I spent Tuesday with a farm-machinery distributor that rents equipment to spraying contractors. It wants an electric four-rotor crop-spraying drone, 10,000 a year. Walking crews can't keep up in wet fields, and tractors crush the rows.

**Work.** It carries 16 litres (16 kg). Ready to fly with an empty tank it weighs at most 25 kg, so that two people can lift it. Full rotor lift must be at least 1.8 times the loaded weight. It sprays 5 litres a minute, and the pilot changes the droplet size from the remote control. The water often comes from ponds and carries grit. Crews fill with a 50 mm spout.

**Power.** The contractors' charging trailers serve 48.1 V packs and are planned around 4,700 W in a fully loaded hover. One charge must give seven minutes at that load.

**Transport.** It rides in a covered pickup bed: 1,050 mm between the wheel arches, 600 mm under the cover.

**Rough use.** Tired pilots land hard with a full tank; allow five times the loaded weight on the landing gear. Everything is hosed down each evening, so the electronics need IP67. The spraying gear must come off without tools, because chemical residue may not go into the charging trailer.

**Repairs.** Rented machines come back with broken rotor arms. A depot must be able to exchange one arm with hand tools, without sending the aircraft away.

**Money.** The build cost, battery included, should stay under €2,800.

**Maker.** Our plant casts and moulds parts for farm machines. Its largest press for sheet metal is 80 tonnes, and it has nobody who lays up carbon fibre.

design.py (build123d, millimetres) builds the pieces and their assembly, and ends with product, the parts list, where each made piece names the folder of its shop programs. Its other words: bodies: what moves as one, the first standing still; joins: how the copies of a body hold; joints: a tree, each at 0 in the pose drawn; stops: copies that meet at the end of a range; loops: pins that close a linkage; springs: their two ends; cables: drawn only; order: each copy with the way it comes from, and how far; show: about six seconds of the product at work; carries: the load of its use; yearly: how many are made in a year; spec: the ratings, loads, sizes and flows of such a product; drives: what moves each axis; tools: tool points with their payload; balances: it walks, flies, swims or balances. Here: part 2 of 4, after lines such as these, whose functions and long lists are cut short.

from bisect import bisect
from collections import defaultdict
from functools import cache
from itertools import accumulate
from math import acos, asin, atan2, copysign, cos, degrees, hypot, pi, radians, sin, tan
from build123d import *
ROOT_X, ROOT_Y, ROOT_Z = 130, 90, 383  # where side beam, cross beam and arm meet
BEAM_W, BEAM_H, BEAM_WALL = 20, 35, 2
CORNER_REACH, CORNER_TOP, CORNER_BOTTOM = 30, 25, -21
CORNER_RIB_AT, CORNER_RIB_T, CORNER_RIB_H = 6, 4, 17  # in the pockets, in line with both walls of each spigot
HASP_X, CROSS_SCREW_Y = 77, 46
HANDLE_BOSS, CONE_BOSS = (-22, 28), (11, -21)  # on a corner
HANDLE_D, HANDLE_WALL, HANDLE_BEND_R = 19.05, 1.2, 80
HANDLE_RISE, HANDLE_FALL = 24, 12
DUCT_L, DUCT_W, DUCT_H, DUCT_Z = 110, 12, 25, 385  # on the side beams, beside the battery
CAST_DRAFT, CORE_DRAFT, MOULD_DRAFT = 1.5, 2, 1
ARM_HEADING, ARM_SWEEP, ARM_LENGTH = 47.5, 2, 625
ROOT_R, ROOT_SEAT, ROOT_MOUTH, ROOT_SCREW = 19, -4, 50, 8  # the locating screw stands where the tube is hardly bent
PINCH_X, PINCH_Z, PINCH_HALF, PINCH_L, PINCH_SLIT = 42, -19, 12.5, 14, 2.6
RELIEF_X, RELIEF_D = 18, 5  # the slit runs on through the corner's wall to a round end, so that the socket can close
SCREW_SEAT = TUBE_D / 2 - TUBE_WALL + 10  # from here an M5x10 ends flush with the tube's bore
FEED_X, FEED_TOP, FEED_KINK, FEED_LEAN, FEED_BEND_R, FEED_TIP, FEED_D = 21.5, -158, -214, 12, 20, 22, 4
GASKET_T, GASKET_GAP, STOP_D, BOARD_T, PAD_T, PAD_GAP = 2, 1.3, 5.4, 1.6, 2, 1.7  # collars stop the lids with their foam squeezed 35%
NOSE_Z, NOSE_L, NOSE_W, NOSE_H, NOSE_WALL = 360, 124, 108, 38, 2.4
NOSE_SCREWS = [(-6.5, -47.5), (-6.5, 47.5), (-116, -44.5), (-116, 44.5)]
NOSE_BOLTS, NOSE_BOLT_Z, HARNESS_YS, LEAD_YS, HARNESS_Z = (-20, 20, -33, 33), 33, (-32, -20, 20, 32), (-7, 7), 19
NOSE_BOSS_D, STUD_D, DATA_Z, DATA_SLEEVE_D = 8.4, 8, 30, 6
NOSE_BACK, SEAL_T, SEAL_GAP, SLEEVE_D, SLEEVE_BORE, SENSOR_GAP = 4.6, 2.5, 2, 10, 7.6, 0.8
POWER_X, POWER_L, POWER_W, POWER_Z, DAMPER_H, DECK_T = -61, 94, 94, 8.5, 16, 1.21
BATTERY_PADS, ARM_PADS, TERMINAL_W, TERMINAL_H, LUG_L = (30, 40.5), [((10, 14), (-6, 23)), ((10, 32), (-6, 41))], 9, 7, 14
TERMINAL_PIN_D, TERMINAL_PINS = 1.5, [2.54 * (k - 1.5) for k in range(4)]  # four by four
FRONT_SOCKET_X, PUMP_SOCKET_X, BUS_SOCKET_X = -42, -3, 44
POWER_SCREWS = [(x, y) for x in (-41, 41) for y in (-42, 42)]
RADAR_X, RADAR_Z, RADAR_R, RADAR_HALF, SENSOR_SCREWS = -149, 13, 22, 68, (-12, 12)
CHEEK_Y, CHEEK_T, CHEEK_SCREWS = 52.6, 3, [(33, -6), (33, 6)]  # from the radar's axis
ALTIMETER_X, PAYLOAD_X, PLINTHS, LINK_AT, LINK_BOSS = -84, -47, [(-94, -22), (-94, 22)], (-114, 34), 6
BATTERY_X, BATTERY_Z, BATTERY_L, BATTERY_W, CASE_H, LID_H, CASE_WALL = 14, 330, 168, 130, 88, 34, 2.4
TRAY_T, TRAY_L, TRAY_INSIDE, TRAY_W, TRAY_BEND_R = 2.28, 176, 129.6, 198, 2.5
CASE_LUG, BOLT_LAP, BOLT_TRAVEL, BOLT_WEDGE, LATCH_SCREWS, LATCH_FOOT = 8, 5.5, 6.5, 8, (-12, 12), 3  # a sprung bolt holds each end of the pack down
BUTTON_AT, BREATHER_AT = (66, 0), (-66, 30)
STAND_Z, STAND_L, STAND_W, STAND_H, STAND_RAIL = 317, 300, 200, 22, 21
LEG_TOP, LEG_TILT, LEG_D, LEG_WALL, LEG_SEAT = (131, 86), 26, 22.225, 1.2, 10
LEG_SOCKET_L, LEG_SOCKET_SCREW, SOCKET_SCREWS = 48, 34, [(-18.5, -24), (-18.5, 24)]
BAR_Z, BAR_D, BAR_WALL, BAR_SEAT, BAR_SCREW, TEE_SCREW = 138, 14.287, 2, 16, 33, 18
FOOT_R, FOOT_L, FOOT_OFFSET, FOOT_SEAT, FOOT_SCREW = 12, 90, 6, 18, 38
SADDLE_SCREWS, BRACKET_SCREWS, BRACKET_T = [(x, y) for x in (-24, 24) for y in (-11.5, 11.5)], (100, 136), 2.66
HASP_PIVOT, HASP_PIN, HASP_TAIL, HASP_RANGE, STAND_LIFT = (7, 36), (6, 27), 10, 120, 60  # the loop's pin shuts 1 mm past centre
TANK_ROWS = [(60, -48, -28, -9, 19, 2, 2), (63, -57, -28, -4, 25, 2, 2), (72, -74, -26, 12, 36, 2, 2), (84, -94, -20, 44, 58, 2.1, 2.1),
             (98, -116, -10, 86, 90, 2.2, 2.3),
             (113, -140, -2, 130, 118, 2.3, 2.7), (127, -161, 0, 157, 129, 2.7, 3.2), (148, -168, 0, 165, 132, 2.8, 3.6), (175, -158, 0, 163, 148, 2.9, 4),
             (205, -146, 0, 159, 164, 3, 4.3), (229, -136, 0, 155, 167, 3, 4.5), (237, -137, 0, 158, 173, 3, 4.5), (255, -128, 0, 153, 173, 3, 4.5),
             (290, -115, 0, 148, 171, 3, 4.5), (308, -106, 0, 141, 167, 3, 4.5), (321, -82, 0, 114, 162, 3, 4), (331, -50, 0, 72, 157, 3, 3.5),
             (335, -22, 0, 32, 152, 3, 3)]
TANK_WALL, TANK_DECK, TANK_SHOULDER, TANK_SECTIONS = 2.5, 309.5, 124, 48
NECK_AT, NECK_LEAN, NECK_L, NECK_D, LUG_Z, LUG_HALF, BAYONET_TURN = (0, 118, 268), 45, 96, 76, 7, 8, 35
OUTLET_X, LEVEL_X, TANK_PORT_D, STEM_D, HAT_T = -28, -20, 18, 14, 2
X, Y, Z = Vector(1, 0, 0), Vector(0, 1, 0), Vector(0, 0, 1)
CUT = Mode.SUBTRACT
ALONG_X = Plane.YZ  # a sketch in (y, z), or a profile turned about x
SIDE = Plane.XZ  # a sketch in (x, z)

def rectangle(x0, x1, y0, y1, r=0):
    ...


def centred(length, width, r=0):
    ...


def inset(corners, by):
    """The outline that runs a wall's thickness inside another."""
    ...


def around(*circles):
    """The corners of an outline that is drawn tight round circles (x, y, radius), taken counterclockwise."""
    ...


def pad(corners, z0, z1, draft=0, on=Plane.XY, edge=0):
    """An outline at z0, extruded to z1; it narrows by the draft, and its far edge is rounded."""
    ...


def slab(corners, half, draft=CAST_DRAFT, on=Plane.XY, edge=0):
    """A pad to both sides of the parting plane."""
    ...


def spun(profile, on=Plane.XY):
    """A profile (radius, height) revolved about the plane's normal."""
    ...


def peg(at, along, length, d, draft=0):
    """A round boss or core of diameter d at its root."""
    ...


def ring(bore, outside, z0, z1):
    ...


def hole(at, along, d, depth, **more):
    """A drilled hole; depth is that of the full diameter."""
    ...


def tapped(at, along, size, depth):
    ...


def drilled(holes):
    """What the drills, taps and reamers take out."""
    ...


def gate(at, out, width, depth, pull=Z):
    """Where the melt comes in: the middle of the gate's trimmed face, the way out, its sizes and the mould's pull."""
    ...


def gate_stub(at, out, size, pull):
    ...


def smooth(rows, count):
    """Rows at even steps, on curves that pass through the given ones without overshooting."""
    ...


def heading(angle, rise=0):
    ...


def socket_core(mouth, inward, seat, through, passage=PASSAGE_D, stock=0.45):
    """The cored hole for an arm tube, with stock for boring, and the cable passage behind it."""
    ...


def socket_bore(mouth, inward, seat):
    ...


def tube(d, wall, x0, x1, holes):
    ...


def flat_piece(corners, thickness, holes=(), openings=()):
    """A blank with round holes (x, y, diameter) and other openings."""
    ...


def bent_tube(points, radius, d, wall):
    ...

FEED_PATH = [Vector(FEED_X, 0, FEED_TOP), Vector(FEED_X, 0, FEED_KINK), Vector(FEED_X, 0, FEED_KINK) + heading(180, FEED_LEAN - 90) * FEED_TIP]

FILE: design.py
def make_feed_pipe():
    return bent_tube(FEED_PATH, FEED_BEND_R, FEED_D, 0.5)


# Centre frame

ARM_AXIS, ARM_LEVEL = heading(ARM_HEADING, ARM_SWEEP), heading(ARM_HEADING)
SPIGOT_R, SPIGOT_HALF = BEAM_W / 2 - BEAM_WALL - 0.1, BEAM_H / 2 - BEAM_WALL - 0.1
SPIGOTS = [(HASP_X - ROOT_X, 0), (0, CROSS_SCREW_Y - ROOT_Y)]
ROOT_CORE = socket_core(ARM_LEVEL * ROOT_MOUTH + Z * 1.15, -ARM_LEVEL, ROOT_MOUTH - ROOT_SEAT - 0.5, ROOT_MOUTH + 33, stock=0.75)
ROOT_SCREW_AT = ARM_LEVEL * (ROOT_SCREW + 0.45) - Z * (SCREW_SEAT - 0.2)
PINCH_AT, PINCH_WAY = ARM_LEVEL * PINCH_X + Z * PINCH_Z, heading(ARM_HEADING + 90)
PINCH_CORE = peg(PINCH_AT + PINCH_WAY * (PINCH_HALF + 1), -PINCH_WAY, 2 * PINCH_HALF + 2, 4, 1)
CORNER_GATE = gate(Vector(*SPIGOTS[0]) + heading(ARM_HEADING + 90) * (SPIGOT_R + 0.1), heading(ARM_HEADING + 90), 4, 6)


def handed(v, hand):
    v = Vector(v)
    return Vector(v.X, hand * v.Y, v.Z)


def corner_holes(hand):
    return [tapped(handed((*HANDLE_BOSS, CORNER_TOP), hand), -Z, 5, 14), tapped(handed(ROOT_SCREW_AT, hand), Z, 5, 11),
            hole(handed(PINCH_AT + PINCH_WAY * PINCH_HALF, hand), handed(-PINCH_WAY, hand), 5.5, PINCH_HALF - 0.8),
            tapped(handed(PINCH_AT - PINCH_WAY, hand), handed(-PINCH_WAY, hand), 5, PINCH_HALF + 1),
            *[tapped(handed((x, y, up * SPIGOT_HALF), hand), -up * Z, 5, 13) for x, y in SPIGOTS for up in (1, -1)]]


@cache
def corner_casting(hand):
    """A ribbed node with a spigot for each beam, and a slit socket that one screw, tightened to 2.5 N m, draws shut on the arm."""
    plan = [(-CORNER_REACH, -11), (-11, -CORNER_REACH), (20, -CORNER_REACH, 6), (20, 14, 8), (-2, 36, 8), (-CORNER_REACH, 36, 8)]
    with BuildPart() as part:
        for z in (CORNER_TOP, CORNER_BOTTOM):
            add(pad(plan, 0, z, CAST_DRAFT))
            add(pad(inset(plan, 3.2), z, copysign(1.5, z), CAST_DRAFT), mode=CUT)
        add([pad([(-29, 21), (-15, 21, 7), (-15, 35), (-29, 35, 7)], 0, CORNER_TOP, CAST_DRAFT),
             pad([(CONE_BOSS[0] - 7.5, -29), (19, -29, 5), (19, CONE_BOSS[1] + 7.5), (CONE_BOSS[0] - 7.5, CONE_BOSS[1] + 7.5, 7)], 0, CORNER_BOTTOM,
                 CAST_DRAFT)])
        add(spun([(0, -27.5), (13.6, -27.5), (14, -13), (ROOT_R, -7), (ROOT_R, ROOT_MOUTH - 1), (ROOT_R - 1, ROOT_MOUTH), (0, ROOT_MOUTH)],
                 Plane((0, 0, 0), z_dir=ARM_LEVEL)))
        add(peg(ROOT_SCREW_AT + Z * 7, -Z, 7, 11, 3))
        along_arm = Plane(ARM_LEVEL * PINCH_X, x_dir=ARM_LEVEL, z_dir=Z)
        add(pad(centred(PINCH_L, 2 * PINCH_HALF + 0.1, 2.5), PINCH_Z + 8, PINCH_Z - 5.5, 0.6, along_arm))
        add([pad(rectangle(RELIEF_X - PINCH_X, ROOT_MOUTH + 1.5 - PINCH_X, -PINCH_SLIT / 2, PINCH_SLIT / 2), PINCH_Z - 6, -10, CAST_DRAFT, along_arm),
             peg(ARM_LEVEL * RELIEF_X + Z * CORNER_BOTTOM, Z, 11, RELIEF_D, CAST_DRAFT)], mode=CUT)
        for x, y in SPIGOTS:
            turn, end = Rot(0, 0, 0 if x else 90), x + y
            add([turn * half for half in slab([(1.5 - CORNER_REACH, -SPIGOT_R), (1.5 - CORNER_REACH, SPIGOT_R), (end - SPIGOT_R, SPIGOT_R, SPIGOT_R),
                                               (end - SPIGOT_R, -SPIGOT_R, SPIGOT_R)], SPIGOT_HALF, 1)])
            for at in (-CORNER_RIB_AT, CORNER_RIB_AT):  # ribs lead the beam's bending moment on into the socket
                add([turn * half for half in slab(rectangle(1.5 - CORNER_REACH, 0, at - CORNER_RIB_T / 2, at + CORNER_RIB_T / 2), CORNER_RIB_H)])
            for up in (1, -1):
                add(turn * pad(rectangle(end + 5.5, -CORNER_REACH - 0.5, -2.5, 2.5, 1.5), up * SPIGOT_HALF, up * 1.5, CORE_DRAFT), mode=CUT)
                add(peg((x, y, up * SPIGOT_HALF), -up * Z, SPIGOT_HALF, 3.9, CAST_DRAFT), mode=CUT)
        add(gate_stub(*CORNER_GATE))
        add([peg((*HANDLE_BOSS, CORNER_TOP), -Z, 13, 3.9, CAST_DRAFT), peg((*HANDLE_BOSS, -1.5), Z, 7, 8.5, CORE_DRAFT),
             peg((*CONE_BOSS, CORNER_BOTTOM), Z, 16, 8.6, CAST_DRAFT), peg(ROOT_SCREW_AT, Z, 8, 3.9, CAST_DRAFT)], mode=CUT)
        add([ROOT_CORE, PINCH_CORE], mode=CUT)
        if hand < 0:
            mirror(about=Plane.XZ, mode=Mode.REPLACE)
    return part.part


def make_corner(hand):
    with BuildPart() as part:
        add(corner_casting(hand))
        add([socket_bore(handed(ARM_AXIS * ROOT_MOUTH, hand), handed(-ARM_AXIS, hand), ROOT_MOUTH - ROOT_SEAT), *drilled(corner_holes(hand))], mode=CUT)
    return part.part


def make_corner_a():
    return make_corner(1)


def make_corner_b():
    return make_corner(-1)


BEAM_OUTSIDE, BEAM_INSIDE = centred(BEAM_W, BEAM_H, 2), centred(BEAM_W - 2 * BEAM_WALL, BEAM_H - 2 * BEAM_WALL, 0.4)
SIDE_BEAM_HALF, CROSS_BEAM_HALF = ROOT_X - CORNER_REACH, ROOT_Y - CORNER_REACH
SIDE_BEAM_HOLES = [hole((x, 0, up * BEAM_H / 2), -up * Z, 5.5, 3) for x in (-HASP_X, HASP_X) for up in (1, -1)]
CROSS_BEAM_HOLES = [*[hole((x, 0, up * BEAM_H / 2), -up * Z, 5.5, 3) for x in (-CROSS_SCREW_Y, CROSS_SCREW_Y) for up in (1, -1)],
                    *[hole((x, -BEAM_W / 2, NOSE_Z + HARNESS_Z - ROOT_Z), Y, SLEEVE_D, BEAM_W + 1) for x in HARNESS_YS + LEAD_YS],
                    hole((0, -BEAM_W / 2, NOSE_Z + DATA_Z - ROOT_Z), Y, DATA_SLEEVE_D, BEAM_W + 1), *[hole((x, 0, BEAM_H / 2), -Z, 6, 3) for x in LATCH_SCREWS],
                    *[hole((x, side * BEAM_W / 2, NOSE_Z + NOSE_BOLT_Z - ROOT_Z), -side * Y, d, 3) for x in NOSE_BOLTS for side, d in ((1, 8.7), (-1, 4.5))]]


def beam(half, holes):
    with BuildPart() as part:
        add(pad(BEAM_OUTSIDE, -half, half, on=ALONG_X))
        add(pad(BEAM_INSIDE, -half, half, on=ALONG_X), mode=CUT)
        add(drilled(holes), mode=CUT)
    return part.part


def make_side_beam():
    return beam(SIDE_BEAM_HALF, SIDE_BEAM_HOLES)


def make_cross_beam():
    return beam(CROSS_BEAM_HALF, CROSS_BEAM_HOLES)


DUCT_Y = ROOT_Y - (BEAM_W + DUCT_W) / 2


def make_cable_duct():
    with BuildPart() as part:
        add(pad(centred(DUCT_W, DUCT_H, 1.5), -DUCT_L / 2, DUCT_L / 2, on=ALONG_X))
        add(pad(centred(DUCT_W - 2, DUCT_H - 2, 0.5), -DUCT_L / 2, DUCT_L / 2, on=ALONG_X), mode=CUT)  # with its snap-on lid as one piece
    return part.part


KEEPER_L, KEEPER_T, HOOK_Y, HOOK_Z = 24, 4, 16, -28.5
KEEPER_SECTION = [(-9, 0, 0.5), (10, 0, 0.5), (10, HOOK_Z - 4, 2), (21, HOOK_Z - 4, 4), (21, HOOK_Z + 4, 1), (18, HOOK_Z + 4, 1), (18, HOOK_Z, 1.4),
                  (14, HOOK_Z, 1.4),
                  (14, KEEPER_T + 5, 1.5), (10, KEEPER_T + 5, 1.5), (10, KEEPER_T, 1), (-9, KEEPER_T, 1.5)]
KEEPER_HOLES = [hole((0, 0, KEEPER_T), -Z, 5.5, KEEPER_T + 1)]


def make_keeper():
    """The hook on the side beam that a hasp of the stand draws on."""
    with BuildPart() as part:
        add(pad(KEEPER_SECTION, -KEEPER_L / 2, KEEPER_L / 2, on=ALONG_X))
        add(drilled(KEEPER_HOLES), mode=CUT)
    return part.part


# The handle, from the rear foot's screw; the front foot's lies FOOT_SPAN ahead.
FOOT_SPAN, MAST_H = 2 * (ROOT_X + HANDLE_BOSS[0]), 24
FRONT_WAY, REAR_WAY = heading(0, HANDLE_RISE), heading(0, -HANDLE_FALL)
FRONT_POINT, REAR_POINT, REAR_SEAT, HANDLE_SCREW_Z = Vector(9, 0, 13), Vector(0, 0, 17), 13, 30.6
FRONT_END, REAR_END = FRONT_POINT + FRONT_WAY * 9 - X * FOOT_SPAN, REAR_POINT + REAR_WAY * REAR_SEAT
HANDLE_PATH = [FRONT_END, FRONT_END + FRONT_WAY * ((REAR_END - FRONT_END).cross(REAR_WAY).Y / FRONT_WAY.cross(REAR_WAY).Y), REAR_END]
HOOD_BOLT, HOOD_FLAT, HOOD_END, MAST_SCREW = FRONT_POINT + FRONT_WAY * 20, 14.3, 38, Vector(-13.9, 0, MAST_H - 3.5)
HANDLE_HOLES = [hole((0, 0, HANDLE_SCREW_Z), -Z, 5.5, 25), hole(HOOD_BOLT - X * FOOT_SPAN + Y * 10, -Y, 4.2, 21)]
FRONT_FOOT_HOLES = [hole((0, 0, 0), Z, 5.5, 5), hole((-16, 0, 11), X, 4, 8), hole(HOOD_BOLT + Y * HOOD_FLAT, -Y, 4.2, 2 * HOOD_FLAT + 1),
                    tapped(MAST_SCREW - X, X, 3, 6)]
REAR_FOOT_HOLES = [hole(REAR_POINT - REAR_WAY * 12, REAR_WAY, 19.5, REAR_SEAT + 11.9), hole((0, 0, HANDLE_SCREW_Z), -Z, 5.5, HANDLE_SCREW_Z + 1)]
FRONT_FOOT_GATE, REAR_FOOT_GATE = gate((-16.1, 0, 1.5), -X, 3.5, 3), gate(REAR_POINT + REAR_WAY * 47, REAR_WAY, 3, 2.5, Y)


def make_handle():
    with BuildPart() as part:
        add(bent_tube(HANDLE_PATH, HANDLE_BEND_R, HANDLE_D, HANDLE_WALL))
        add(drilled(HANDLE_HOLES), mode=CUT)
    return part.part


def hood(r, x0, x1):
    """An arch of radius r about the handle's front leg, from x0 to x1 and down to the corner."""
    arch = pad(around((0, 0, r), (-r - 1.5, -40, 0), (r + 1.5, -40, 0)), -30, 60, on=Plane(FRONT_POINT, x_dir=Y, z_dir=FRONT_WAY))
    return arch & pad(rectangle(x0, x1, -20, 20), 0, 50, CORE_DRAFT)


HOOD_UNDERSIDE = pad([(17, 0), (HOOD_END + 2, 0), (HOOD_END + 2, 19), (17.5, 8)], -20, 20, on=SIDE)


@cache
def front_foot_casting():
    """A hood over the handle's front end, and a cup in which a set screw holds an antenna."""
    with BuildPart() as part:
        add(hood(12.4, 4, HOOD_END))
        add(spun([(0, 0), (16, 0), (15.6, 13, 3), (13, MAST_H), (0, MAST_H)]))
        add([gate_stub(*FRONT_FOOT_GATE), pad(rectangle(HOOD_BOLT.X - 5, HOOD_BOLT.X + 5, -HOOD_FLAT - 0.12, HOOD_FLAT + 0.12), 9, HOOD_BOLT.Z + 5, 0.6)])
        add([peg((0, 0, MAST_H), Z, 8, 22.6, -CORE_DRAFT), peg((0, 0, MAST_H + 6), -Z, MAST_H + 2, 20.3, CAST_DRAFT),
             hood(HANDLE_D / 2 + 0.05, 12.2, HOOD_END + 5), HOOD_UNDERSIDE], mode=CUT)
    return part.part


def make_front_foot():
    with BuildPart() as part:
        add(front_foot_casting())
        add(drilled(FRONT_FOOT_HOLES), mode=CUT)
    return part.part


@cache
def rear_foot_casting():
    on = Plane(REAR_POINT, z_dir=REAR_WAY)
    with BuildPart() as part:
        add(spun([(0, -12), (12, -12), (12, 17, 20), (3.5, 45), (0, 47)], on))
        add([spun([(0, 0), (7.5, 0), (6, HANDLE_SCREW_Z), (0, HANDLE_SCREW_Z)]) & half for half in slab(rectangle(-9, 9, 0, HANDLE_SCREW_Z), 9, 0.6, SIDE)])
        add(gate_stub(*REAR_FOOT_GATE))
        add(slab([(0, 0.1), (26, 0.1), (40, 7), (0, 12)], 2.5, 3, SIDE))
        add(spun([(0, -12), (9.4, -12), (8.75, REAR_SEAT - 0.4), (8, REAR_SEAT - 0.4), (7.8, 18), (2.5, 36), (0, 36)], on), mode=CUT)
    return part.part


def make_rear_foot():
    with BuildPart() as part:
        add(rear_foot_casting())
        add(drilled(REAR_FOOT_HOLES), mode=CUT)
    return part.part


def make_antenna():
    with BuildPart() as part:
        add(spun([(0, -7), (9.8, -7), (10, 0), (11, 0), (10.6, 74, 4), (0, 74)]))
    return part.part


# Nose

NOSE_PLAN = [(-0.3, -NOSE_W / 2, 6), (-0.3, NOSE_W / 2, 6), (0.3 - NOSE_L, NOSE_W / 2 - 2, 11), (0.3 - NOSE_L, 2 - NOSE_W / 2, 11)]
BOARD_POSTS = [(POWER_X + x, y) for x, y in POWER_SCREWS]
NOSE_INSIDE = [(x, side * y, r) for side in (1, -1)  # it leaves a post for the lid's screw in each corner
               for x, y, r in [(-NOSE_BACK, 44.2, 2), (-9.8, 44.2, 3), (-9.8, 51.4, 2), (-112.7, 49.7, 2), (-112.7, 41.2, 3),
                               (0.3 - NOSE_L + NOSE_WALL, 41.2, 2)][::side]]
NOSE_ROOM = pad(NOSE_INSIDE, NOSE_H, NOSE_WALL, MOULD_DRAFT, edge=1.2)
SLEEVES = [*[(y, HARNESS_Z, SLEEVE_D, SLEEVE_BORE) for y in HARNESS_YS + LEAD_YS], (0, DATA_Z, DATA_SLEEVE_D, 3.8)]  # y, z, outside, bore
REAR_PORTS, FRONT_PORT = [peg((1, y, z), -X, 7, d, 1) for y, z, d, _ in SLEEVES], peg((-NOSE_L - 1, 0, RADAR_Z), X, 5, 10.1, 1)
PAYLOAD_BOSS, NOSE_GATE = 6, gate((-60, 54.6, NOSE_H - 0.9), Y, 24, 1.8, -Z)
NOSE_HOLES = [*[tapped((x, y, NOSE_H + GASKET_GAP), -Z, 3, 9) for x, y in NOSE_SCREWS], *[tapped((x, y, POWER_Z), -Z, 3, 4.7) for x, y in BOARD_POSTS],
              tapped((PAYLOAD_X, 0, 0), Z, 12, PAYLOAD_BOSS + 2), tapped((*LINK_AT, 0), Z, 6, LINK_BOSS + 2),
              *[tapped((SEAL_GAP + BEAM_W - BEAM_WALL, y, NOSE_BOLT_Z), -X, 4, 12) for y in NOSE_BOLTS],
              *[tapped((RADAR_X + x, side * CHEEK_Y, RADAR_Z + z), -side * Y, 3, 7.8) for x, z in CHEEK_SCREWS for side in (1, -1)]]


@cache
def nose_casting():
    """The sealed housing of the power board and the flight computer, and the board's heat sink. Four blind bosses reach into the cross beam."""
    with BuildPart() as part:
        add(pad(NOSE_PLAN, NOSE_H, 0, MOULD_DRAFT, edge=4.5))
        add([pad(rectangle(-40, 40, 7, NOSE_H), -2, 0, on=ALONG_X), pad(rectangle(-20, 20, 6, NOSE_H), -NOSE_L, 2 - NOSE_L, on=ALONG_X)])
        add([pad(rectangle(-108, -12, side * 51.5, side * 54.5, 1), NOSE_H, NOSE_H - 16, 2) for side in (1, -1)])
        add(pad(rectangle(-120.5, -107, -CHEEK_Y - 0.15, CHEEK_Y + 0.15, 1), NOSE_H, 3, 0.6))  # seats for the cheeks of the radar's caps
        add([peg((0, y, NOSE_BOLT_Z), X, SEAL_GAP + BEAM_W - BEAM_WALL, NOSE_BOSS_D, MOULD_DRAFT) for y in NOSE_BOLTS])
        add(NOSE_ROOM, mode=CUT)
        add([gate_stub(*NOSE_GATE), *[peg((x, y, NOSE_H), Z, GASKET_GAP, STOP_D, 3) for x, y in NOSE_SCREWS]])
        add([peg((x, y, 2), Z, POWER_Z - 2, 7.4, CORE_DRAFT) for x, y in BOARD_POSTS])
        add([pad(rectangle(x - 3.2, x + 3.2, y - 16, y + 16, 1), 2, POWER_Z - PAD_GAP, CORE_DRAFT) for x, y in PLINTHS])
        add([peg((PAYLOAD_X, 0, 2), Z, PAYLOAD_BOSS - 2, 18, CORE_DRAFT), peg((*LINK_AT, 2), Z, LINK_BOSS - 2, 10.5, CORE_DRAFT)])
        add([*REAR_PORTS, FRONT_PORT, peg((PAYLOAD_X, 0, 0), Z, PAYLOAD_BOSS, 10.6, CORE_DRAFT)], mode=CUT)
        add([peg((ALTIMETER_X, y, 0), Z, 3, d, CORE_DRAFT) for y, d in ((SENSOR_SCREWS[0], 4.6), (SENSOR_SCREWS[1], 4.6), (0, 7))], mode=CUT)
    return part.part


def make_nose():
    with BuildPart() as part:
        add(nose_casting())
        add(drilled(NOSE_HOLES), mode=CUT)
    return part.part


def make_harness_seal():
    """A gasket between nose and cross beam; its sleeves line the beam and the wall of the nose, and grip leads and studs."""
    with BuildPart() as part:
        add(pad(rectangle(8, NOSE_H + 2, -40, 40, 3), 0, SEAL_T))
        for y, z, d, bore in SLEEVES:
            add([peg((z, y, SEAL_T), Z, SEAL_GAP + BEAM_W - SEAL_T, d), peg((z, y, 0), -Z, NOSE_BACK + 1, d - 0.3)])
            add(peg((z, y, -NOSE_BACK - 1), Z, NOSE_BACK + 1 + SEAL_GAP + BEAM_W, bore), mode=CUT)
        add([peg((NOSE_BOLT_Z, y, 0), Z, SEAL_T, NOSE_BOSS_D) for y in NOSE_BOLTS], mode=CUT)
    return part.part


SENSOR_GASKET = (centred(14, 38, 3), 1, [(0, 0, 6), *[(0, y, 4.2) for y in SENSOR_SCREWS]])


def make_sensor_gasket():
    return flat_piece(*SENSOR_GASKET)


COAX_AT, COAX_WAY = Vector(-14, 39 - 12 / 9, 12), heading(90, degrees(atan2(1, 9)))  # on the lid's leaning side
NOSE_LID_HOLES = [hole(handed(COAX_AT, side), handed(-COAX_WAY, side), 4, 4) for side in (1, -1)]


@cache
def nose_lid_moulding():
    def crown(wall):
        side = [(-2 - wall, 0), (-6 - wall, 33 - wall, 10 - wall), (-116 + wall, 12 - wall, 9 - wall), (-121 + wall, 0)]
        across = [(wall - 39, 0), (wall - 35, 36), (35 - wall, 36), (39 - wall, 0)]
        return pad(side, -40, 40, on=SIDE) & pad(across, -NOSE_L, 0, on=ALONG_X)

    with BuildPart() as part:
        add(crown(0))
        fillet([e for e in part.edges() if abs(e.center().Y) > 30 and e.center().Z > 1], 1.5)
        add(pad(NOSE_PLAN, 0, NOSE_WALL))
        add([crown(NOSE_WALL), *[peg((x, y, 0), Z, 3, 3.2) for x, y in NOSE_SCREWS]], mode=CUT)
    return part.part


def make_nose_lid():
    with BuildPart() as part:
        add(nose_lid_moulding())
        add(drilled(NOSE_LID_HOLES), mode=CUT)
    return part.part


NOSE_GASKET = (NOSE_PLAN, GASKET_T, [(x, y, STOP_D) for x, y in NOSE_SCREWS], [inset(NOSE_INSIDE, 1.2)])
PACK_TERMINALS, ARM_TERMINALS = [(x, y) for x in BATTERY_PADS for y in LEAD_YS], [(x, sy * y) for sy in (-1, 1) for pair in ARM_PADS for x, y in pair]
POWER_BOARD = (centred(POWER_L, POWER_W, 2), BOARD_T, [*[(x, y, 3.2) for x, y in POWER_SCREWS], (PAYLOAD_X - POWER_X, 0, 10), (ALTIMETER_X - POWER_X, 0, 7)])
DECK = (centred(POWER_L - 2, POWER_W, 5), DECK_T, [(x, y, 3.4) for x, y in POWER_SCREWS], [rectangle(32, 41, -32, 32, 3), rectangle(-43, -36, -32, 32, 3)])


def make_nose_gasket():
    return flat_piece(*NOSE_GASKET)


def make_power_board():
    with BuildPart() as part:
        add(flat_piece(*POWER_BOARD))
        with Locations(*PACK_TERMINALS, *ARM_TERMINALS), Locations(*[(x, y) for x in TERMINAL_PINS for y in TERMINAL_PINS]):
            Hole(TERMINAL_PIN_D / 2)
        with Locations((PUMP_SOCKET_X - 5.7, 0)):  # for the socket's peg
            Hole(1.5)
    return part.part


def make_deck():
    return flat_piece(*DECK)


TERMINAL_TOP = POWER_Z + BOARD_T + TERMINAL_H


def make_screw_terminal():
    with BuildPart() as part:
        add(pad(centred(TERMINAL_W, TERMINAL_W, 0.5), 0, TERMINAL_H))  # its sixteen pins are left off
        add(peg((0, 0, TERMINAL_H), -Z, TERMINAL_H - 0.5, 4), mode=CUT)
    return part.part


def make_ring_lug():
    """Narrow enough to pass a sleeve of the harness seal."""
    with BuildPart() as part:
        add([pad(around((0, 0, 3.6), (8, -1.2, 0.3), (8, 1.2, 0.3)), 0, 1), peg((6, 0, 2.4), X, LUG_L - 6, 4.6)])
        add(peg((0, 0, 0), Z, 1, 4.3), mode=CUT)
    return part.part


def make_link_antenna():
    with BuildPart() as part:
        add(spun([(0, -30), (3.5, -30, 2.5), (4.5, 0), (3, 0), (3, LINK_BOSS), (0, LINK_BOSS)]))
    return part.part


def make_damper():
    with BuildPart() as part:
        add(spun([(0, -5.5), (1.5, -5.5), (1.5, 0), (3.6, 0), (3.6, 3), (2.8, DAMPER_H / 2, 8), (3.6, DAMPER_H - 3), (3.6, DAMPER_H), (1.5, DAMPER_H),
                  (1.5, DAMPER_H - 6), (0, DAMPER_H - 6)]))
    return part.part


def unit(length, width, height, holes=()):
    """A cased unit, with blind tapped holes (x, y, size) in its face at z = 0."""
    with BuildPart() as part:
        add(pad(centred(length, width, 4), 0, height, edge=1.5))
        for x, y, size in holes:
            add(peg((x, y, 0), Z, 9, size), mode=CUT)
    return part.part


def make_flight_computer():
    return unit(58, 40, 15)


def make_radio():
    return unit(58, 26, 13)


def make_altimeter():
    return unit(52, 60, 13, [(0, y, 4) for y in SENSOR_SCREWS])


RADAR_BACK, RADAR_SPIGOT, CAP_RIM = -NOSE_L - SENSOR_GAP - RADAR_X, 6, CHEEK_Y - RADAR_HALF


def make_radar():
    """The obstacle radar's drum; its lead leaves by a spigot, which a grommet seals in the nose."""
    with BuildPart() as part:
        add(peg((0, -RADAR_HALF, 0), Y, 2 * RADAR_HALF, 2 * RADAR_R))
        add([pad(centred(38, 20, 3), 15, RADAR_BACK, on=ALONG_X), peg((RADAR_BACK, 0, 0), X, RADAR_SPIGOT, 8.5, 2)])
    return part.part


def make_radar_cap():
    """Its cheek is screwed to the side of the nose."""
    with BuildPart() as part:
        add(spun([(0, CAP_RIM), (RADAR_R + 2.8, CAP_RIM), (RADAR_R + 2.3, 2.4, 5), (0, 4)]))
        add(pad(around((0, 0, RADAR_R), *[(x, z, 5) for x, z in CHEEK_SCREWS]), CAP_RIM, CAP_RIM + CHEEK_T, MOULD_DRAFT))
        add(spun([(0, CAP_RIM), (RADAR_R + 0.2, CAP_RIM), (RADAR_R + 0.04, 0), (RADAR_R - 3, 0), (0, 1.6)]), mode=CUT)
        add([peg((x, z, CAP_RIM), Z, CHEEK_T, 3.4) for x, z in CHEEK_SCREWS], mode=CUT)
    return part.part


def grommet(bore, hole_d, wall):
    r, lip = hole_d / 2, hole_d / 2 + 1.2
    with BuildPart() as part:
        add(spun([(bore / 2, -1, 0.4), (lip, -1, 0.4), (lip, 0), (r, 0), (r, wall), (lip, wall), (lip, wall + 1, 0.4), (bore / 2, wall + 1, 0.4)]))
    return part.part


PLUG_TAIL = Vector(22, 0, -17)


def make_payload_socket():
    """M12 x 1 on both sides of its sealed flange."""
    with BuildPart() as part:
        add([peg((0, 0, -11), Z, 11 + PAYLOAD_BOSS, 12), socket_key(0, 15, 3)])
    return part.part


def make_payload_plug():
    with BuildPart() as part:
        add([spun([(6, -3), (7.5, -3), (7.5, -12), (6.5, -12), (6.5, -23, 3), (0, -23), (0, -11.5), (6, -11.5)]),
             peg((0, 0, PLUG_TAIL.Z), X, PLUG_TAIL.X, 10.6, 2)])
    return part.part


# Battery

CASE_RIM, PLUG_Z, PLUG_HALF, LID_BAND = centred(BATTERY_L, BATTERY_W, 12), 62, 14, 5
PACK_END, PACK_TOP = BATTERY_X + BATTERY_L / 2 + CASE_LUG, BATTERY_Z + CASE_H  # the edges of lug and socket on which the bolts bear
TRAY_H, TRAY_WINDOWS = ROOT_Z - BEAM_H / 2 - BATTERY_Z, [rectangle(x - 22, x + 22, -42, 42, 10) for x in (-40, 20)]
GRIP = ([(0, -13.5, 7), (9, -5, 9), (9, 5, 9), (0, 13.5, 7), (-9, 5, 9), (-9, -5, 9)], 1.5)
CONTACT_X, BLADE_H, GUIDE_XS, GUIDE_H, SIGNAL_XS = -102, 18, (-12, 12), 24, (-4.5, -1.5, 1.5, 4.5)  # guide pins meet first and the interlock last


def make_battery_tray():
    """A hat section that hangs from the side beams."""
    y, r, t = TRAY_INSIDE / 2, TRAY_BEND_R, TRAY_T
    half = [(y + t, -t, r + t), (y + t, TRAY_H - t, r), (TRAY_W / 2, TRAY_H - t, 0), (TRAY_W / 2, TRAY_H, 0), (y, TRAY_H, r + t), (y, 0, r)]
    with BuildPart() as part:
        add(pad(half + [(-a, b, c) for a, b, c in half[::-1]], -TRAY_L / 2, TRAY_L / 2, on=ALONG_X))
        add([*[pad(w, -t, 0) for w in TRAY_WINDOWS], *[peg((x, y, TRAY_H), -Z, t, 6) for x in (-HASP_X, HASP_X) for y in (-ROOT_Y, ROOT_Y)]], mode=CUT)
    return part.part


def make_battery_case():
    with BuildPart() as part:
        add(pad(CASE_RIM, CASE_H, 0, 0.6, edge=4))
        add(pad(rectangle(BATTERY_L / 2 - 1.5, BATTERY_L / 2 + CASE_LUG, -12, 12), CASE_H, CASE_H - CASE_WALL, MOULD_DRAFT))
        add([pad(rectangle(BATTERY_L / 2 - 1.5, BATTERY_L / 2 + CASE_LUG - 0.5, y - 0.8, y + 0.8), CASE_H - 1, CASE_H - 12, 0.6) for y in (-10, -3.5, 3.5, 10)])
        add(pad(inset(CASE_RIM, CASE_WALL), CASE_H, CASE_WALL, 0.6, edge=2), mode=CUT)
        add(pad([(-PLUG_HALF, PLUG_Z), (PLUG_HALF, PLUG_Z), (PLUG_HALF + 0.8, CASE_H), (-PLUG_HALF - 0.8, CASE_H)], -BATTERY_L / 2 - 1, -BATTERY_L / 2 + 5,
                on=ALONG_X), mode=CUT)
    return part.part


def make_battery_lid():
    with BuildPart() as part:
        add(pad(CASE_RIM, 0, LID_BAND, MOULD_DRAFT))
        add(pad(inset(CASE_RIM, 2.5), LID_BAND, LID_H, 3, edge=4))
        add([pad(inset(CASE_RIM, CASE_WALL), 0, LID_BAND - CASE_WALL), pad(inset(CASE_RIM, 2.2 + CASE_WALL), 0, LID_H - CASE_WALL, 3, edge=2)], mode=CUT)
        add([peg((*at, LID_H), -Z, CASE_WALL + 0.1, d) for at, d in ((BUTTON_AT, 12), (BREATHER_AT, 8))], mode=CUT)
    return part.part


def make_battery_button():
    with BuildPart() as part:
        add(spun([(0, -12), (5.4, -12), (5.4, -6), (6.5, -2.5), (6, -2.5), (6, 0), (7.5, 0), (7, 1.5), (4.5, 1.5), (4.5, 1), (0, 1)]))
    return part.part


def make_battery_grip():
    return flat_piece(*GRIP)


CELL_L, CELL_T, CELL_H = 150, 8.9, 103


def make_cells():
    """13 pouch cells in series."""
    with BuildPart() as part:
        add([pad(rectangle(-CELL_L / 2, CELL_L / 2, (k - 6.5) * CELL_T, (k - 5.5) * CELL_T, 2.5), 0, CELL_H) for k in range(13)])
    return part.part


def make_battery_guard():
    return unit(110, 112, 11)


def contacts(play=0):
    """Two power blades, two tapered guide pins, and four pins for bus and interlock; with play, the holes for them."""
    r = 2.5 + play / 4
    return [*[pad(rectangle(CONTACT_X - 8 - play, CONTACT_X + 8 + play, y - 1.5, y + 1.5), PLUG_Z, PLUG_Z + BLADE_H + 3 * play, edge=1) for y in LEAD_YS],
            *[spun([(0, 0), (r, 0), (r, GUIDE_H - 4 + play), (1, GUIDE_H + play), (0, GUIDE_H + play)], Plane((CONTACT_X + x, 0, PLUG_Z))) for x in GUIDE_XS],
            *[peg((CONTACT_X + x, 0, PLUG_Z), Z, 7 + play, 1.2 + play) for x in SIGNAL_XS]]


def make_battery_socket():
    """The live half, on the pack: its sprung contacts lie deep in slots that open downward."""
    x = -BATTERY_L / 2
    with BuildPart() as part:
        add([pad(rectangle(-PACK_END - BATTERY_X, x - 0.1, -17, 17, 2), PLUG_Z, CASE_H), pad(rectangle(x - 1, x + 4, -PLUG_HALF, PLUG_HALF), PLUG_Z, CASE_H),
             pad(rectangle(x + 2.75, x + 6, -18, 18), PLUG_Z - 4, CASE_H)])
        add(contacts(0.4), mode=CUT)
    return part.part


PLUG_EAR = 4


def make_battery_plug():
    """The aircraft's half. Two copper studs reach through the beam, and their flats are screwed to the power board's terminals."""
    back, nose_z = BEAM_W / 2 - ROOT_X - BATTERY_X, NOSE_Z - BATTERY_Z
    first, last = [back - BEAM_W - SEAL_GAP + POWER_X + x for x in BATTERY_PADS]
    with BuildPart() as part:
        add([pad(rectangle(back, -BATTERY_L / 2 - 1, -15, 15, 2), nose_z + HARNESS_Z - 7, PLUG_Z), *contacts()])
        add(pad(rectangle(NOSE_BOLTS[0] - 5, NOSE_BOLTS[1] + 5, nose_z + NOSE_BOLT_Z - 7, nose_z + NOSE_BOLT_Z + 5, 3), back, back + PLUG_EAR, on=ALONG_X))
        add([peg((back, y, nose_z + HARNESS_Z), -X, back - first + 5, STUD_D) for y in LEAD_YS])
        add([pad(rectangle(first - 6, last + 5.5, -12, 12), nose_z + z, nose_z + z + 5 * up) for z, up in ((TERMINAL_TOP, -1), (2 * HARNESS_Z - TERMINAL_TOP, 1))],
            mode=CUT)
        add([peg((x, y, nose_z), Z, 25, 4.3) for x in (first, last) for y in LEAD_YS], mode=CUT)
        add([peg((back, y, nose_z + NOSE_BOLT_Z), X, PLUG_EAR, 4.5) for y in NOSE_BOLTS[:2]], mode=CUT)
    return part.part


BEAM_TOP, BEAM_BOTTOM, NUT_FLANGE = ROOT_Z + BEAM_H / 2, ROOT_Z - BEAM_H / 2, 0.8
BOLT_KNOB, BOLT_END = rectangle(12, 18, -3, 3, 1), 24

def make_battery_latch():
    """The case of a slam latch, from the edge on which its bolt bears."""
    beam, foot = ROOT_X - PACK_END, BEAM_TOP - PACK_TOP
    with BuildPart() as part:
        add(pad([(beam - 10, foot), (beam + 10, foot), (beam + 10, 9, 2), (3, 9), (0.4, 6.5), (0.4, -6)], -7, 7, on=SIDE))
        add(pad(rectangle(beam - 10, beam + 10, LATCH_SCREWS[0] - 6, LATCH_SCREWS[1] + 6, 3), foot, foot + LATCH_FOOT))
        add([pad(rectangle(0, BOLT_END + BOLT_TRAVEL, -5.1, 5.1), -0.4, 5.8), pad(rectangle(10, 19 + BOLT_TRAVEL, -3.2, 3.2), 5, 9)], mode=CUT)
        add([peg((beam, y, foot), Z, depth, d) for y in LATCH_SCREWS for depth, d in ((LATCH_FOOT, 4.5), (NUT_FLANGE, 9.4))], mode=CUT)
    return part.part


def make_battery_bolt():
    """The pack pushes it back by its ramp; its underside is a self-locking wedge that takes up the play."""
    slope = tan(radians(BOLT_WEDGE))
    with BuildPart() as part:
        add(pad([(-BOLT_LAP, BOLT_LAP * slope), (2, -2 * slope), (BOLT_END, -2 * slope), (BOLT_END, 5.75), (0, 5.75), (-BOLT_LAP, 1.2)], -5, 5, on=SIDE))
        add(pad(BOLT_KNOB, 5, 15, edge=0.8))
    return part.part


def make_rivet_nut():
    with BuildPart() as part:
        add(spun([(2, -9), (3, -9), (3, 0), (4.5, 0), (4.5, NUT_FLANGE), (2, NUT_FLANGE)]))  # without the bulge that setting raises
    return part.part


# Stand

QUARTERS = [(-1, -1), (1, -1), (1, 1), (-1, 1)]
CONE_AT, CONE_TOP = (ROOT_X + CONE_BOSS[0], ROOT_Y + CONE_BOSS[1]), ROOT_Z + CORNER_BOTTOM - STAND_Z
SOCKET_BOSSES = [Vector(*LEG_TOP) + Vector(x, y).rotate(Axis.Z, 45) for x, y in SOCKET_SCREWS]
CONE_PINS = dict(zip(QUARTERS, (centred(8.3, 8.3, 4.15), centred(6.4, 6.4, 3.2), around((0, 2.15, 2), (0, 0, 3), (0, -2.15, 2), (0, 0, 3)),
                                centred(6.4, 6.4, 3.2))))
HASP_SCREWS, HASP_Z = (-15, 15), 11
TANK_PAD, PAD_X = (centred(36, 20, 3), 12), 52  # squeezed by 30%
STAND_HOLES = [*[tapped((sx * p.X, sy * p.Y, 0), Z, 5, 12) for sx, sy in QUARTERS for p in SOCKET_BOSSES],
               *[tapped((sx * HASP_X + x, sy * STAND_W / 2, HASP_Z), -sy * Y, 3, 8.5) for sx, sy in QUARTERS for x in HASP_SCREWS]]


@cache
def stand_casting():
    """A ring of channel section, open below, with four cones that bear the airframe.
    One round pin locates it; the pin opposite is relieved along the diagonal and only clocks it, and the other two are loose guides."""
    outside, window = centred(STAND_L, STAND_W, 14), centred(STAND_L - 2 * STAND_RAIL - 2, STAND_W - 2 * STAND_RAIL, 5)
    channel = pad(inset(outside, 2.2), 0, STAND_H - 2.5, CAST_DRAFT) - pad(inset(window, -2.7), STAND_H, 0, CAST_DRAFT)
    with BuildPart() as part:
        add(pad(outside, 0, STAND_H, CAST_DRAFT, edge=1.5))
        add([pad(window, STAND_H, 0, CAST_DRAFT), channel], mode=CUT)
        for sx, sy in QUARTERS:
            top = STAND_H - 2
            a, b = SOCKET_BOSSES  # each boss spans the channel
            for corners in ([(129.5, a.Y - 5.6), (a.X + 3, a.Y - 5.6, 4), (148.5, a.Y - 1.5), (148.5, a.Y + 1.5), (a.X + 3, a.Y + 5.6, 4), (129.5, a.Y + 5.6)],
                            [(b.X - 2.4, 80.5), (b.X + 2.4, 80.5), (b.X + 5.9, b.Y, 5), (b.X + 2.4, 98.5), (b.X - 2.4, 98.5), (b.X - 5.9, b.Y, 5)]):
                add(pad([(sx * x, sy * y, *r) for x, y, *r in corners], top, 0, MOULD_DRAFT))
            add([pad(rectangle(sx * HASP_X + x - 3.5, sx * HASP_X + x + 3.5, sy * 93, sy * 98.6, 1), top, 6, CAST_DRAFT) for x in HASP_SCREWS])
            add([pad(rectangle(sx * PAD_X + x - 1.3, sx * PAD_X + x + 1.3, sy * 80.5, sy * 98.6), top, 0, MOULD_DRAFT) for x in (-12, 0, 12)])  # behind the pad
            on, pin = Plane((sx * CONE_AT[0], sy * CONE_AT[1], 0), x_dir=Vector(*CONE_AT), z_dir=Z), CONE_PINS[sx, sy]
            add([peg(on.origin + Z * (STAND_H - 1), Z, CONE_TOP - STAND_H + 1, 14, 1.9), pad(pin, CONE_TOP, CONE_TOP + 7, CORE_DRAFT, on, 1.2)])
            add([peg((sx * CONE_AT[0], sy * CONE_AT[1], top - 1), Z, CONE_TOP - top - 2, 8.5, CORE_DRAFT),
                 *[peg((sx * p.X, sy * p.Y, 0), Z, 14, 3.9, CAST_DRAFT) for p in SOCKET_BOSSES]], mode=CUT)
    return part.part


def make_stand_frame():
    with BuildPart() as part:
        add(stand_casting())
        add(drilled(STAND_HOLES), mode=CUT)
    return part.part


HASP_BAR = (ROOT_Y + HOOK_Y - STAND_W / 2, BEAM_TOP + HOOK_Z + 1.5 - STAND_Z)  # where the loop lies in its keeper


def make_hasp():
    """The base of a draw latch, with the lever's pivot; y points away from the stand, from the rail's lower edge."""
    (y, z), lean = HASP_PIVOT, tan(radians(CAST_DRAFT))
    with BuildPart() as part:
        add(pad([(-2 * lean, 2), (1.5, 2), (1.5, 20), (-20 * lean, 20)], -19, 19, on=ALONG_X))
        add(pad([(-0.5, 20), (1.5, 20), (1.5, z - 6), (y + 3, z - 3, 3), (y + 3, z + 3, 3), (-0.5, z + 3)], -8, 8, on=ALONG_X))
        add(peg((-10.5, y, z), X, 21, 3))
        add([peg((x, -1, HASP_Z), Y, 3, 3.4) for x in HASP_SCREWS], mode=CUT)
    return part.part


def make_hasp_lever():
    """A channel. Shut, the loop's pull holds its cheeks against the base; open, its web meets the base."""
    y, z = HASP_PIVOT
    with BuildPart() as part:
        add(pad([(1.5, HASP_TAIL + 5), (y + 4, HASP_TAIL), (y + 5.2, HASP_TAIL), (y + 5.2, z + 3.5, 2), (y - 3.5, z + 3.5, 3), (y - 4.5, 22), (1.5, 19)], -10, 10,
                on=ALONG_X))
        add(pad([(0, 0), (y + 4, 0), (y + 4, z + 0.9), (y + 6, z + 0.9), (y + 6, z + 4), (0, z + 4)], -8.2, 8.2, on=ALONG_X), mode=CUT)
        add([peg((-10, *HASP_PIVOT), X, 20, 3.1), peg((-10, *HASP_PIN), X, 20, 4.1), peg((0, y + 3, HASP_TAIL + 8), Y, 3, 7)], mode=CUT)
    return part.part


def make_hasp_loop():
    with BuildPart() as part:
        add([peg((-16.5, *HASP_PIN), X, 33, 4), *[peg((side * 10.2, *HASP_PIN), side * X, 6.3, 5.5) for side in (1, -1)]])
        add([peg((x, *HASP_PIN), Z, HASP_BAR[1] - HASP_PIN[1] + 1.5, 2.8) for x in (-14.5, 14.5)] + [peg((-14.5, *HASP_BAR), X, 29, 3)])
    return part.part


LEG_WAY = heading(0, LEG_TILT - 90)  # down the leg, in its socket
LEG_LEAN = sin(radians(LEG_TILT)) * cos(radians(45))
LEG_UP = heading(0, degrees(acos(LEG_LEAN)))  # up the leg, in a tee or a foot
LEG_CLOCK = degrees(atan2(1, cos(radians(LEG_TILT))))  # from the line square to the socket's screw to the screws of tee and foot
TEE_AT, FOOT_AT = [(STAND_Z - z) / cos(radians(LEG_TILT)) for z in (BAR_Z, FOOT_R)]
BAR_X, BAR_Y = [v + TEE_AT * LEG_LEAN for v in LEG_TOP]
SOCKET_FLAT, LEG_FLAT, BAR_FLAT, FLANGE_T = 17, 14.3, 10.2, 5
LEG_OUT = LEG_WAY.cross(Y)
SOCKET_BOLT = LEG_WAY * LEG_SOCKET_SCREW + LEG_OUT * SOCKET_FLAT
LEG_SOCKET_HOLES = [hole(LEG_WAY * LEG_SOCKET_L, -LEG_WAY, 22.5, LEG_SOCKET_L - LEG_SEAT - 0.08),
                    *[hole((x, y, 0), -Z, 5.5, FLANGE_T + 1) for x, y in SOCKET_SCREWS],
                    hole(SOCKET_BOLT, -LEG_OUT, 4.2, 8), tapped(SOCKET_BOLT - LEG_OUT * (SOCKET_FLAT + 10), -LEG_OUT, 4, 9.5)]

LEG_SOCKET_GATE = gate((SOCKET_SCREWS[1][0] - 1.1, SOCKET_SCREWS[1][1] + 8.5, 0), Y, 3.6, 6, LEG_WAY)


@cache
def leg_socket_casting():
    """It leaves its die along the leg, so the flange's rim leans as the leg does."""
    on, squeeze = Plane((0, 0, 0), x_dir=LEG_OUT, z_dir=LEG_WAY), cos(radians(LEG_TILT))
    with BuildPart() as part:
        add(pad(around((0, 0, 19.5), *[(x * squeeze - 1, y, 8.5) for x, y in SOCKET_SCREWS[::-1]]), -14, 16, CAST_DRAFT, on))
        split(bisect_by=Plane.XY.offset(-FLANGE_T), keep=Keep.TOP)
        add(gate_stub(*LEG_SOCKET_GATE))
        add([spun([(0, -9), (15.2, -9), (13.8, LEG_SOCKET_L), (0, LEG_SOCKET_L)], on),
             pad(centred(2 * SOCKET_FLAT + 0.9, 10, 1), -9, LEG_SOCKET_L - 5, 0.6, on)])
        split(bisect_by=Plane.XY, keep=Keep.BOTTOM)
        add(spun([(0, -9), (8.6, -9), (9.2, LEG_SEAT + 0.4), (10.1, LEG_SEAT + 0.4), (10.95, LEG_SOCKET_L), (0, LEG_SOCKET_L)], on), mode=CUT)
    return part.part


def make_leg_socket():
    with BuildPart() as part:
        add(leg_socket_casting())
        add(drilled(LEG_SOCKET_HOLES), mode=CUT)
    return part.part


LEG = (LEG_SEAT, FOOT_AT - FOOT_SEAT)


def leg_holes(hand):
    """Diagonal legs are alike."""
    ways = [(LEG_SOCKET_SCREW, Z), *[(x, Y.rotate(Axis.X, hand * LEG_CLOCK)) for x in (TEE_AT - TEE_SCREW, FOOT_AT - FOOT_SCREW)]]
    return [hole(X * x + way * LEG_D / 2, -way, 4.2, LEG_D + 1) for x, way in ways]


def make_leg_a():
    return tube(LEG_D, LEG_WALL, *LEG, leg_holes(1))


def make_leg_b():
    return tube(LEG_D, LEG_WALL, *LEG, leg_holes(-1))


def screw_seat(at, way, flat, d):
    """A boss for a cross screw, and the hole through it."""
    return peg(at, way, flat, 2 * d + 2.5, 3), peg(at + way * flat, -way, flat, d + 0.4, 1)


TEE_HALF, TEE_BRANCH, TEE_GAP = 28, 42, 0.15
LEG_PLANE = Plane((0, 0, 0), z_dir=LEG_UP)


def tee_gate(side):
    return gate(LEG_UP * (2.6 - TEE_HALF) + LEG_UP.cross(Y) * 13.9 + Vector(-0.4, side * (TEE_GAP + 0.7), 0), -X, 1.6, 1.4, side * Y)


def tee_rooms():
    return [spun(rectangle(0, LEG_D / 2, -TEE_HALF, TEE_HALF), LEG_PLANE),
            spun([(0, BAR_SEAT - 0.4), (BAR_D / 2, BAR_SEAT), (BAR_D / 2, TEE_BRANCH), (0, TEE_BRANCH)], ALONG_X)]


def make_tee_half(side):
    """Half of a T-clamp; two screws draw the halves shut on leg and crossbar."""
    with BuildPart() as part:
        add(spun([(0, -TEE_HALF - 0.4), (13.2, 0.4 - TEE_HALF), (13.9, 2 - TEE_HALF), (13.9, TEE_HALF - 2), (13.2, TEE_HALF - 0.4), (0, TEE_HALF + 0.4)],
                 LEG_PLANE) & spun(rectangle(0, 20, -TEE_HALF, TEE_HALF), LEG_PLANE))
        add(spun([(0, 0), (9, 0), (9, 20), (9.9, 23), (9.9, TEE_BRANCH - 1.5), (9.2, TEE_BRANCH - 0.2), (BAR_D / 2 - 1, TEE_BRANCH), (0, TEE_BRANCH)], ALONG_X))
        seats = [screw_seat(LEG_UP * TEE_SCREW, side * Y, LEG_FLAT, 4), screw_seat(X * BAR_SCREW, side * Y, BAR_FLAT, 3)]
        add([gate_stub(*tee_gate(side)), *[boss for boss, _ in seats]])
        add([*tee_rooms(), *[bore for _, bore in seats]], mode=CUT)
        split(bisect_by=Plane((0, side * TEE_GAP, 0), z_dir=side * Y))
    return part.part


def make_tee_half_a():
    return make_tee_half(1)


def make_tee_half_b():
    return make_tee_half(-1)


FOOT_SOCKET, FOOT_WALL = 48, 3


def capsule(r):
    half = FOOT_L / 2 - FOOT_R + r
    return spun([(0, -half), (r, -half, r - 0.5), (r, half, r - 0.5), (0, half)], ALONG_X.offset(-FOOT_OFFSET))


def foot_rooms():
    return [capsule(FOOT_R - FOOT_WALL), spun([(0, 0), (7.5, 0), (10, FOOT_SEAT - 0.1), (LEG_D / 2, FOOT_SEAT), (LEG_D / 2, FOOT_SOCKET), (0, FOOT_SOCKET)],
                                              LEG_PLANE)]


def make_foot_half(side):
    """Half of a T-shaped foot, whose long end points outward."""
    with BuildPart() as part:
        add([capsule(FOOT_R), spun([(0, 0), (10.5, 0), (14, FOOT_SEAT - 2, 6), (13.6, FOOT_SOCKET - 1), (13, FOOT_SOCKET - 0.2), (10, FOOT_SOCKET),
                                    (0, FOOT_SOCKET)], LEG_PLANE)])
        boss, bore = screw_seat(LEG_UP * FOOT_SCREW, side * Y, LEG_FLAT, 4)
        add(boss)
        add([*foot_rooms(), bore], mode=CUT)
        split(bisect_by=Plane((0, 0, 0), z_dir=side * Y))
    return part.part


def make_foot_half_a():
    return make_foot_half(1)


def make_foot_half_b():
    return make_foot_half(-1)


BAR = (BAR_SEAT - BAR_X, BAR_X - BAR_SEAT)
TEE_Y = heading(90, degrees(atan2(LEG_LEAN, cos(radians(LEG_TILT)))))  # the tee's screws, on the right side
BAR_HOLES = [hole(X * x + TEE_Y * BAR_D / 2, -TEE_Y, 3.2, BAR_D + 1) for x in (BAR_SCREW - BAR_X, BAR_X - BAR_SCREW)]
PUMP_BAR_HOLES = BAR_HOLES + [hole((x, BAR_D / 2, 0), -Y, 4.2, BAR_D + 1) for x in BRACKET_SCREWS]
REST_R, REST_HALF, REST_GAP, REST_EAR = 9.7, 32, 0.3, 4


def make_crossbar():
    return tube(BAR_D, BAR_WALL, *BAR, BAR_HOLES)


def make_pump_crossbar():
    return tube(BAR_D, BAR_WALL, *BAR, PUMP_BAR_HOLES)


def make_tank_rest():
    """Half of a clamp on the crossbar, which stays undrilled where it is bent most. The tank's trunnion lies in the saddle between the inner collars."""
    half = [(REST_R, 15.2), (14, 15.6, 0.8), (14, 18, 0.8), (REST_R, 18.4), (REST_R, 29.6), (13, 29.9, 0.8), (13, REST_HALF - 0.3, 0.8), (0, REST_HALF + 0.6)]
    with BuildPart() as part:
        add(pad(rectangle(-16, 16, 1.5, 6.5), 5, 13.5, MOULD_DRAFT))
        add(peg((0, TRUNNION_FROM - BAR_Y, TRUNNION_Z - BAR_Z), Y, 38, TRUNNION_D + 0.1, 3), mode=CUT)
        add(spun([(p[0], -p[1], *p[2:]) for p in half[::-1]] + half, ALONG_X))
        add([pad(rectangle(x - 7, x + 7, 0, y + copysign(4.5, y), 2.5), REST_GAP, REST_EAR + 1.8, MOULD_DRAFT) for x, y in SADDLE_SCREWS])
        for x, y in SADDLE_SCREWS:  # two pockets hold nuts, and two take screw heads
            pocket = socket_key(REST_EAR + 10, 5.95, 10, MOULD_DRAFT) if x > 0 else peg(Z * REST_EAR, Z, 10, 6.2, -MOULD_DRAFT)
            add([Pos(x, y) * pocket, peg((x, y, REST_EAR), -Z, REST_EAR, 3.5, MOULD_DRAFT)], mode=CUT)
        add(peg((-2 * REST_HALF, 0, 0), X, 4 * REST_HALF, BAR_D), mode=CUT)
        split(bisect_by=Plane.XY.offset(REST_GAP))
    return part.part


# Tank

NECK_WAY, TRUNNION_D, TRUNNION_FROM = heading(90, 90 - NECK_LEAN), 30, 122
TRUNNION_Z = BAR_Z + (REST_R + TRUNNION_D / 2 - (BAR_Y - TRUNNION_FROM) * tan(radians(3))) / cos(radians(3))
TRUNNION_FLARE = (138, 24)  # where the trunnion leaves the skin, and how that leans
NECK_UP = Rot(NECK_LEAN, 0, 0)
TANK_HOLES = [hole(at.rotate(Axis.X, NECK_LEAN), along.rotate(Axis.X, NECK_LEAN), TANK_PORT_D, 9)
              for at, along in ((Vector(OUTLET_X, 0, TANK_ROWS[0][0]), Z), (Vector(LEVEL_X, 0, TANK_DECK), -Z))]


def tank_half(z, middle, reach, half, n):
    """A superellipse from seam to seam, with its draft, in 16 even steps."""
    fine = [(sin(t) * (s := (abs(sin(t)) ** n + abs(cos(t)) ** n) ** (-1 / n)), cos(t) * s) for t in (k * pi / 200 for k in range(201))]
    fine = [Vector(middle + reach * u, v * (half - 0.025 * abs(reach) * u), z) for u, v in fine]
    run = [0, *accumulate((b - a).length for a, b in zip(fine, fine[1:]))]
    spots = [(bisect(run, s := run[-1] * k / 16) - 1, s) for k in range(1, 16)]
    return [fine[0], *(fine[i] + (fine[i + 1] - fine[i]) * ((s - run[i]) / (run[i + 1] - run[i])) for i, s in spots), fine[-1]]


def tank_sections(wall):
    """Level sections of the skin, or of the surface that lies a wall inside it."""
    rings = [tank_half(z, middle, front - middle, half, m)[:-1] + tank_half(z, middle, rear - middle, half, n)[:0:-1]
             for z, front, middle, rear, half, m, n in smooth(TANK_ROWS, TANK_SECTIONS)]
    for k, points in enumerate(rings):
        rises = [(b - a).normalized() for a, b in zip(rings[max(k - 1, 0)], rings[min(k + 1, len(rings) - 1)])]
        inward = [(points[(j + 1) % 32] - points[j - 1]).cross(rise).normalized() * -wall for j, rise in enumerate(rises)] if wall else [0 * Z] * 32
        lift = max((v.Z for v in inward), key=abs)
        points = [p + v + rise * ((lift - v.Z) / rise.Z) for p, v, rise in zip(points, inward, rises)]
        edges = []
        for side, run in ((-1, points[:17]), (1, points[:1] + points[:15:-1])):
            ways = [Vector(way * side, -0.025, 0) * (run[1] - run[0]).length for way in (1, -1)]
            edges.append(Edge.make_spline(run, ways, parameters=list(range(17)), scale=False))
        yield Face(Wire(edges))


@cache
def tank_body(wall=0):
    """The tank's outside, or the room that lies a wall inside it."""
    deck = inset([(12 - TANK_SHOULDER, TANK_DECK - 3.5, 12), (TANK_SHOULDER - 12, TANK_DECK - 3.5, 12), (TANK_SHOULDER + 14, TANK_DECK + 50),
                  (-TANK_SHOULDER - 14, TANK_DECK + 50)], -wall)
    with BuildPart() as part:
        loft(list(tank_sections(wall)))
        r, top = NECK_D / 2 - wall, NECK_L + wall
        add(spun([(0, 10), (r + 12, 10), (r + 12, 52 - wall / 4), (r, 76 - wall / 4), (r, top), (0, top)], Plane(NECK_AT, z_dir=NECK_WAY)))
        if not wall:  # the two lugs of the cap's bayonet
            lugs = ring(NECK_D - 2, NECK_D + 4, NECK_L - LUG_Z, NECK_L - LUG_Z + 2.6) & pad(centred(2 * NECK_D, 2 * LUG_HALF), 0, NECK_L)
            add(Plane(NECK_AT, x_dir=X, z_dir=NECK_WAY).location * lugs)
        add([pad(deck, side * 200, 0, 1, ALONG_X) for side in (1, -1)], mode=CUT)
        for side in (1, -1):  # grooves for the rear legs, and trunnions
            down = Vector(LEG_LEAN, side * LEG_LEAN, -cos(radians(LEG_TILT)))
            on = Plane((LEG_TOP[0], side * LEG_TOP[1], STAND_Z), x_dir=X - down * LEG_LEAN, z_dir=down)
            add(pad(inset([(-20, -15 * side, 15), (-20, 17 * side, 15), (50, 36 * side), (50, -75 * side)], -wall), -30, 230, on=on), mode=CUT)
            r = TRUNNION_D / 2 - wall
            add(spun([(0, 0), (r, 0), (r - (38 - wall) * tan(radians(3)), 38 - wall, 7 - wall), (0, 38.5 - wall)],
                     Plane((0, side * TRUNNION_FROM, TRUNNION_Z), z_dir=side * Y)))
            normal = heading(90 * side, -TRUNNION_FLARE[1])
            add(peg(Vector(0, side * TRUNNION_FLARE[0], TRUNNION_Z) - normal * 7, normal, 21 - wall, 50 - 2 * wall / cos(radians(38)), 38))
    return part.part


def make_tank():
    """It stands as in its mould, neck up."""
    with BuildPart() as part:
        add(NECK_UP * tank_body())
        add(NECK_UP * tank_body(TANK_WALL), mode=CUT)
        add(drilled(TANK_HOLES), mode=CUT)
    return part.part


CAP_R, CAP_SEAL_T, CAP_LIFT = NECK_D / 2 + 2.4, 6, 3.9
CAP_DEPTH = CAP_LIFT + LUG_Z + 3
CAP_WINDOWS = [Rot(0, 0, a) * pad(rectangle(NECK_D / 2 + 0.1, CAP_R + 0.2, -LUG_HALF - 3, LUG_HALF), 2.6, 3 - CAP_DEPTH, 0.6) for a in (0, 180)]
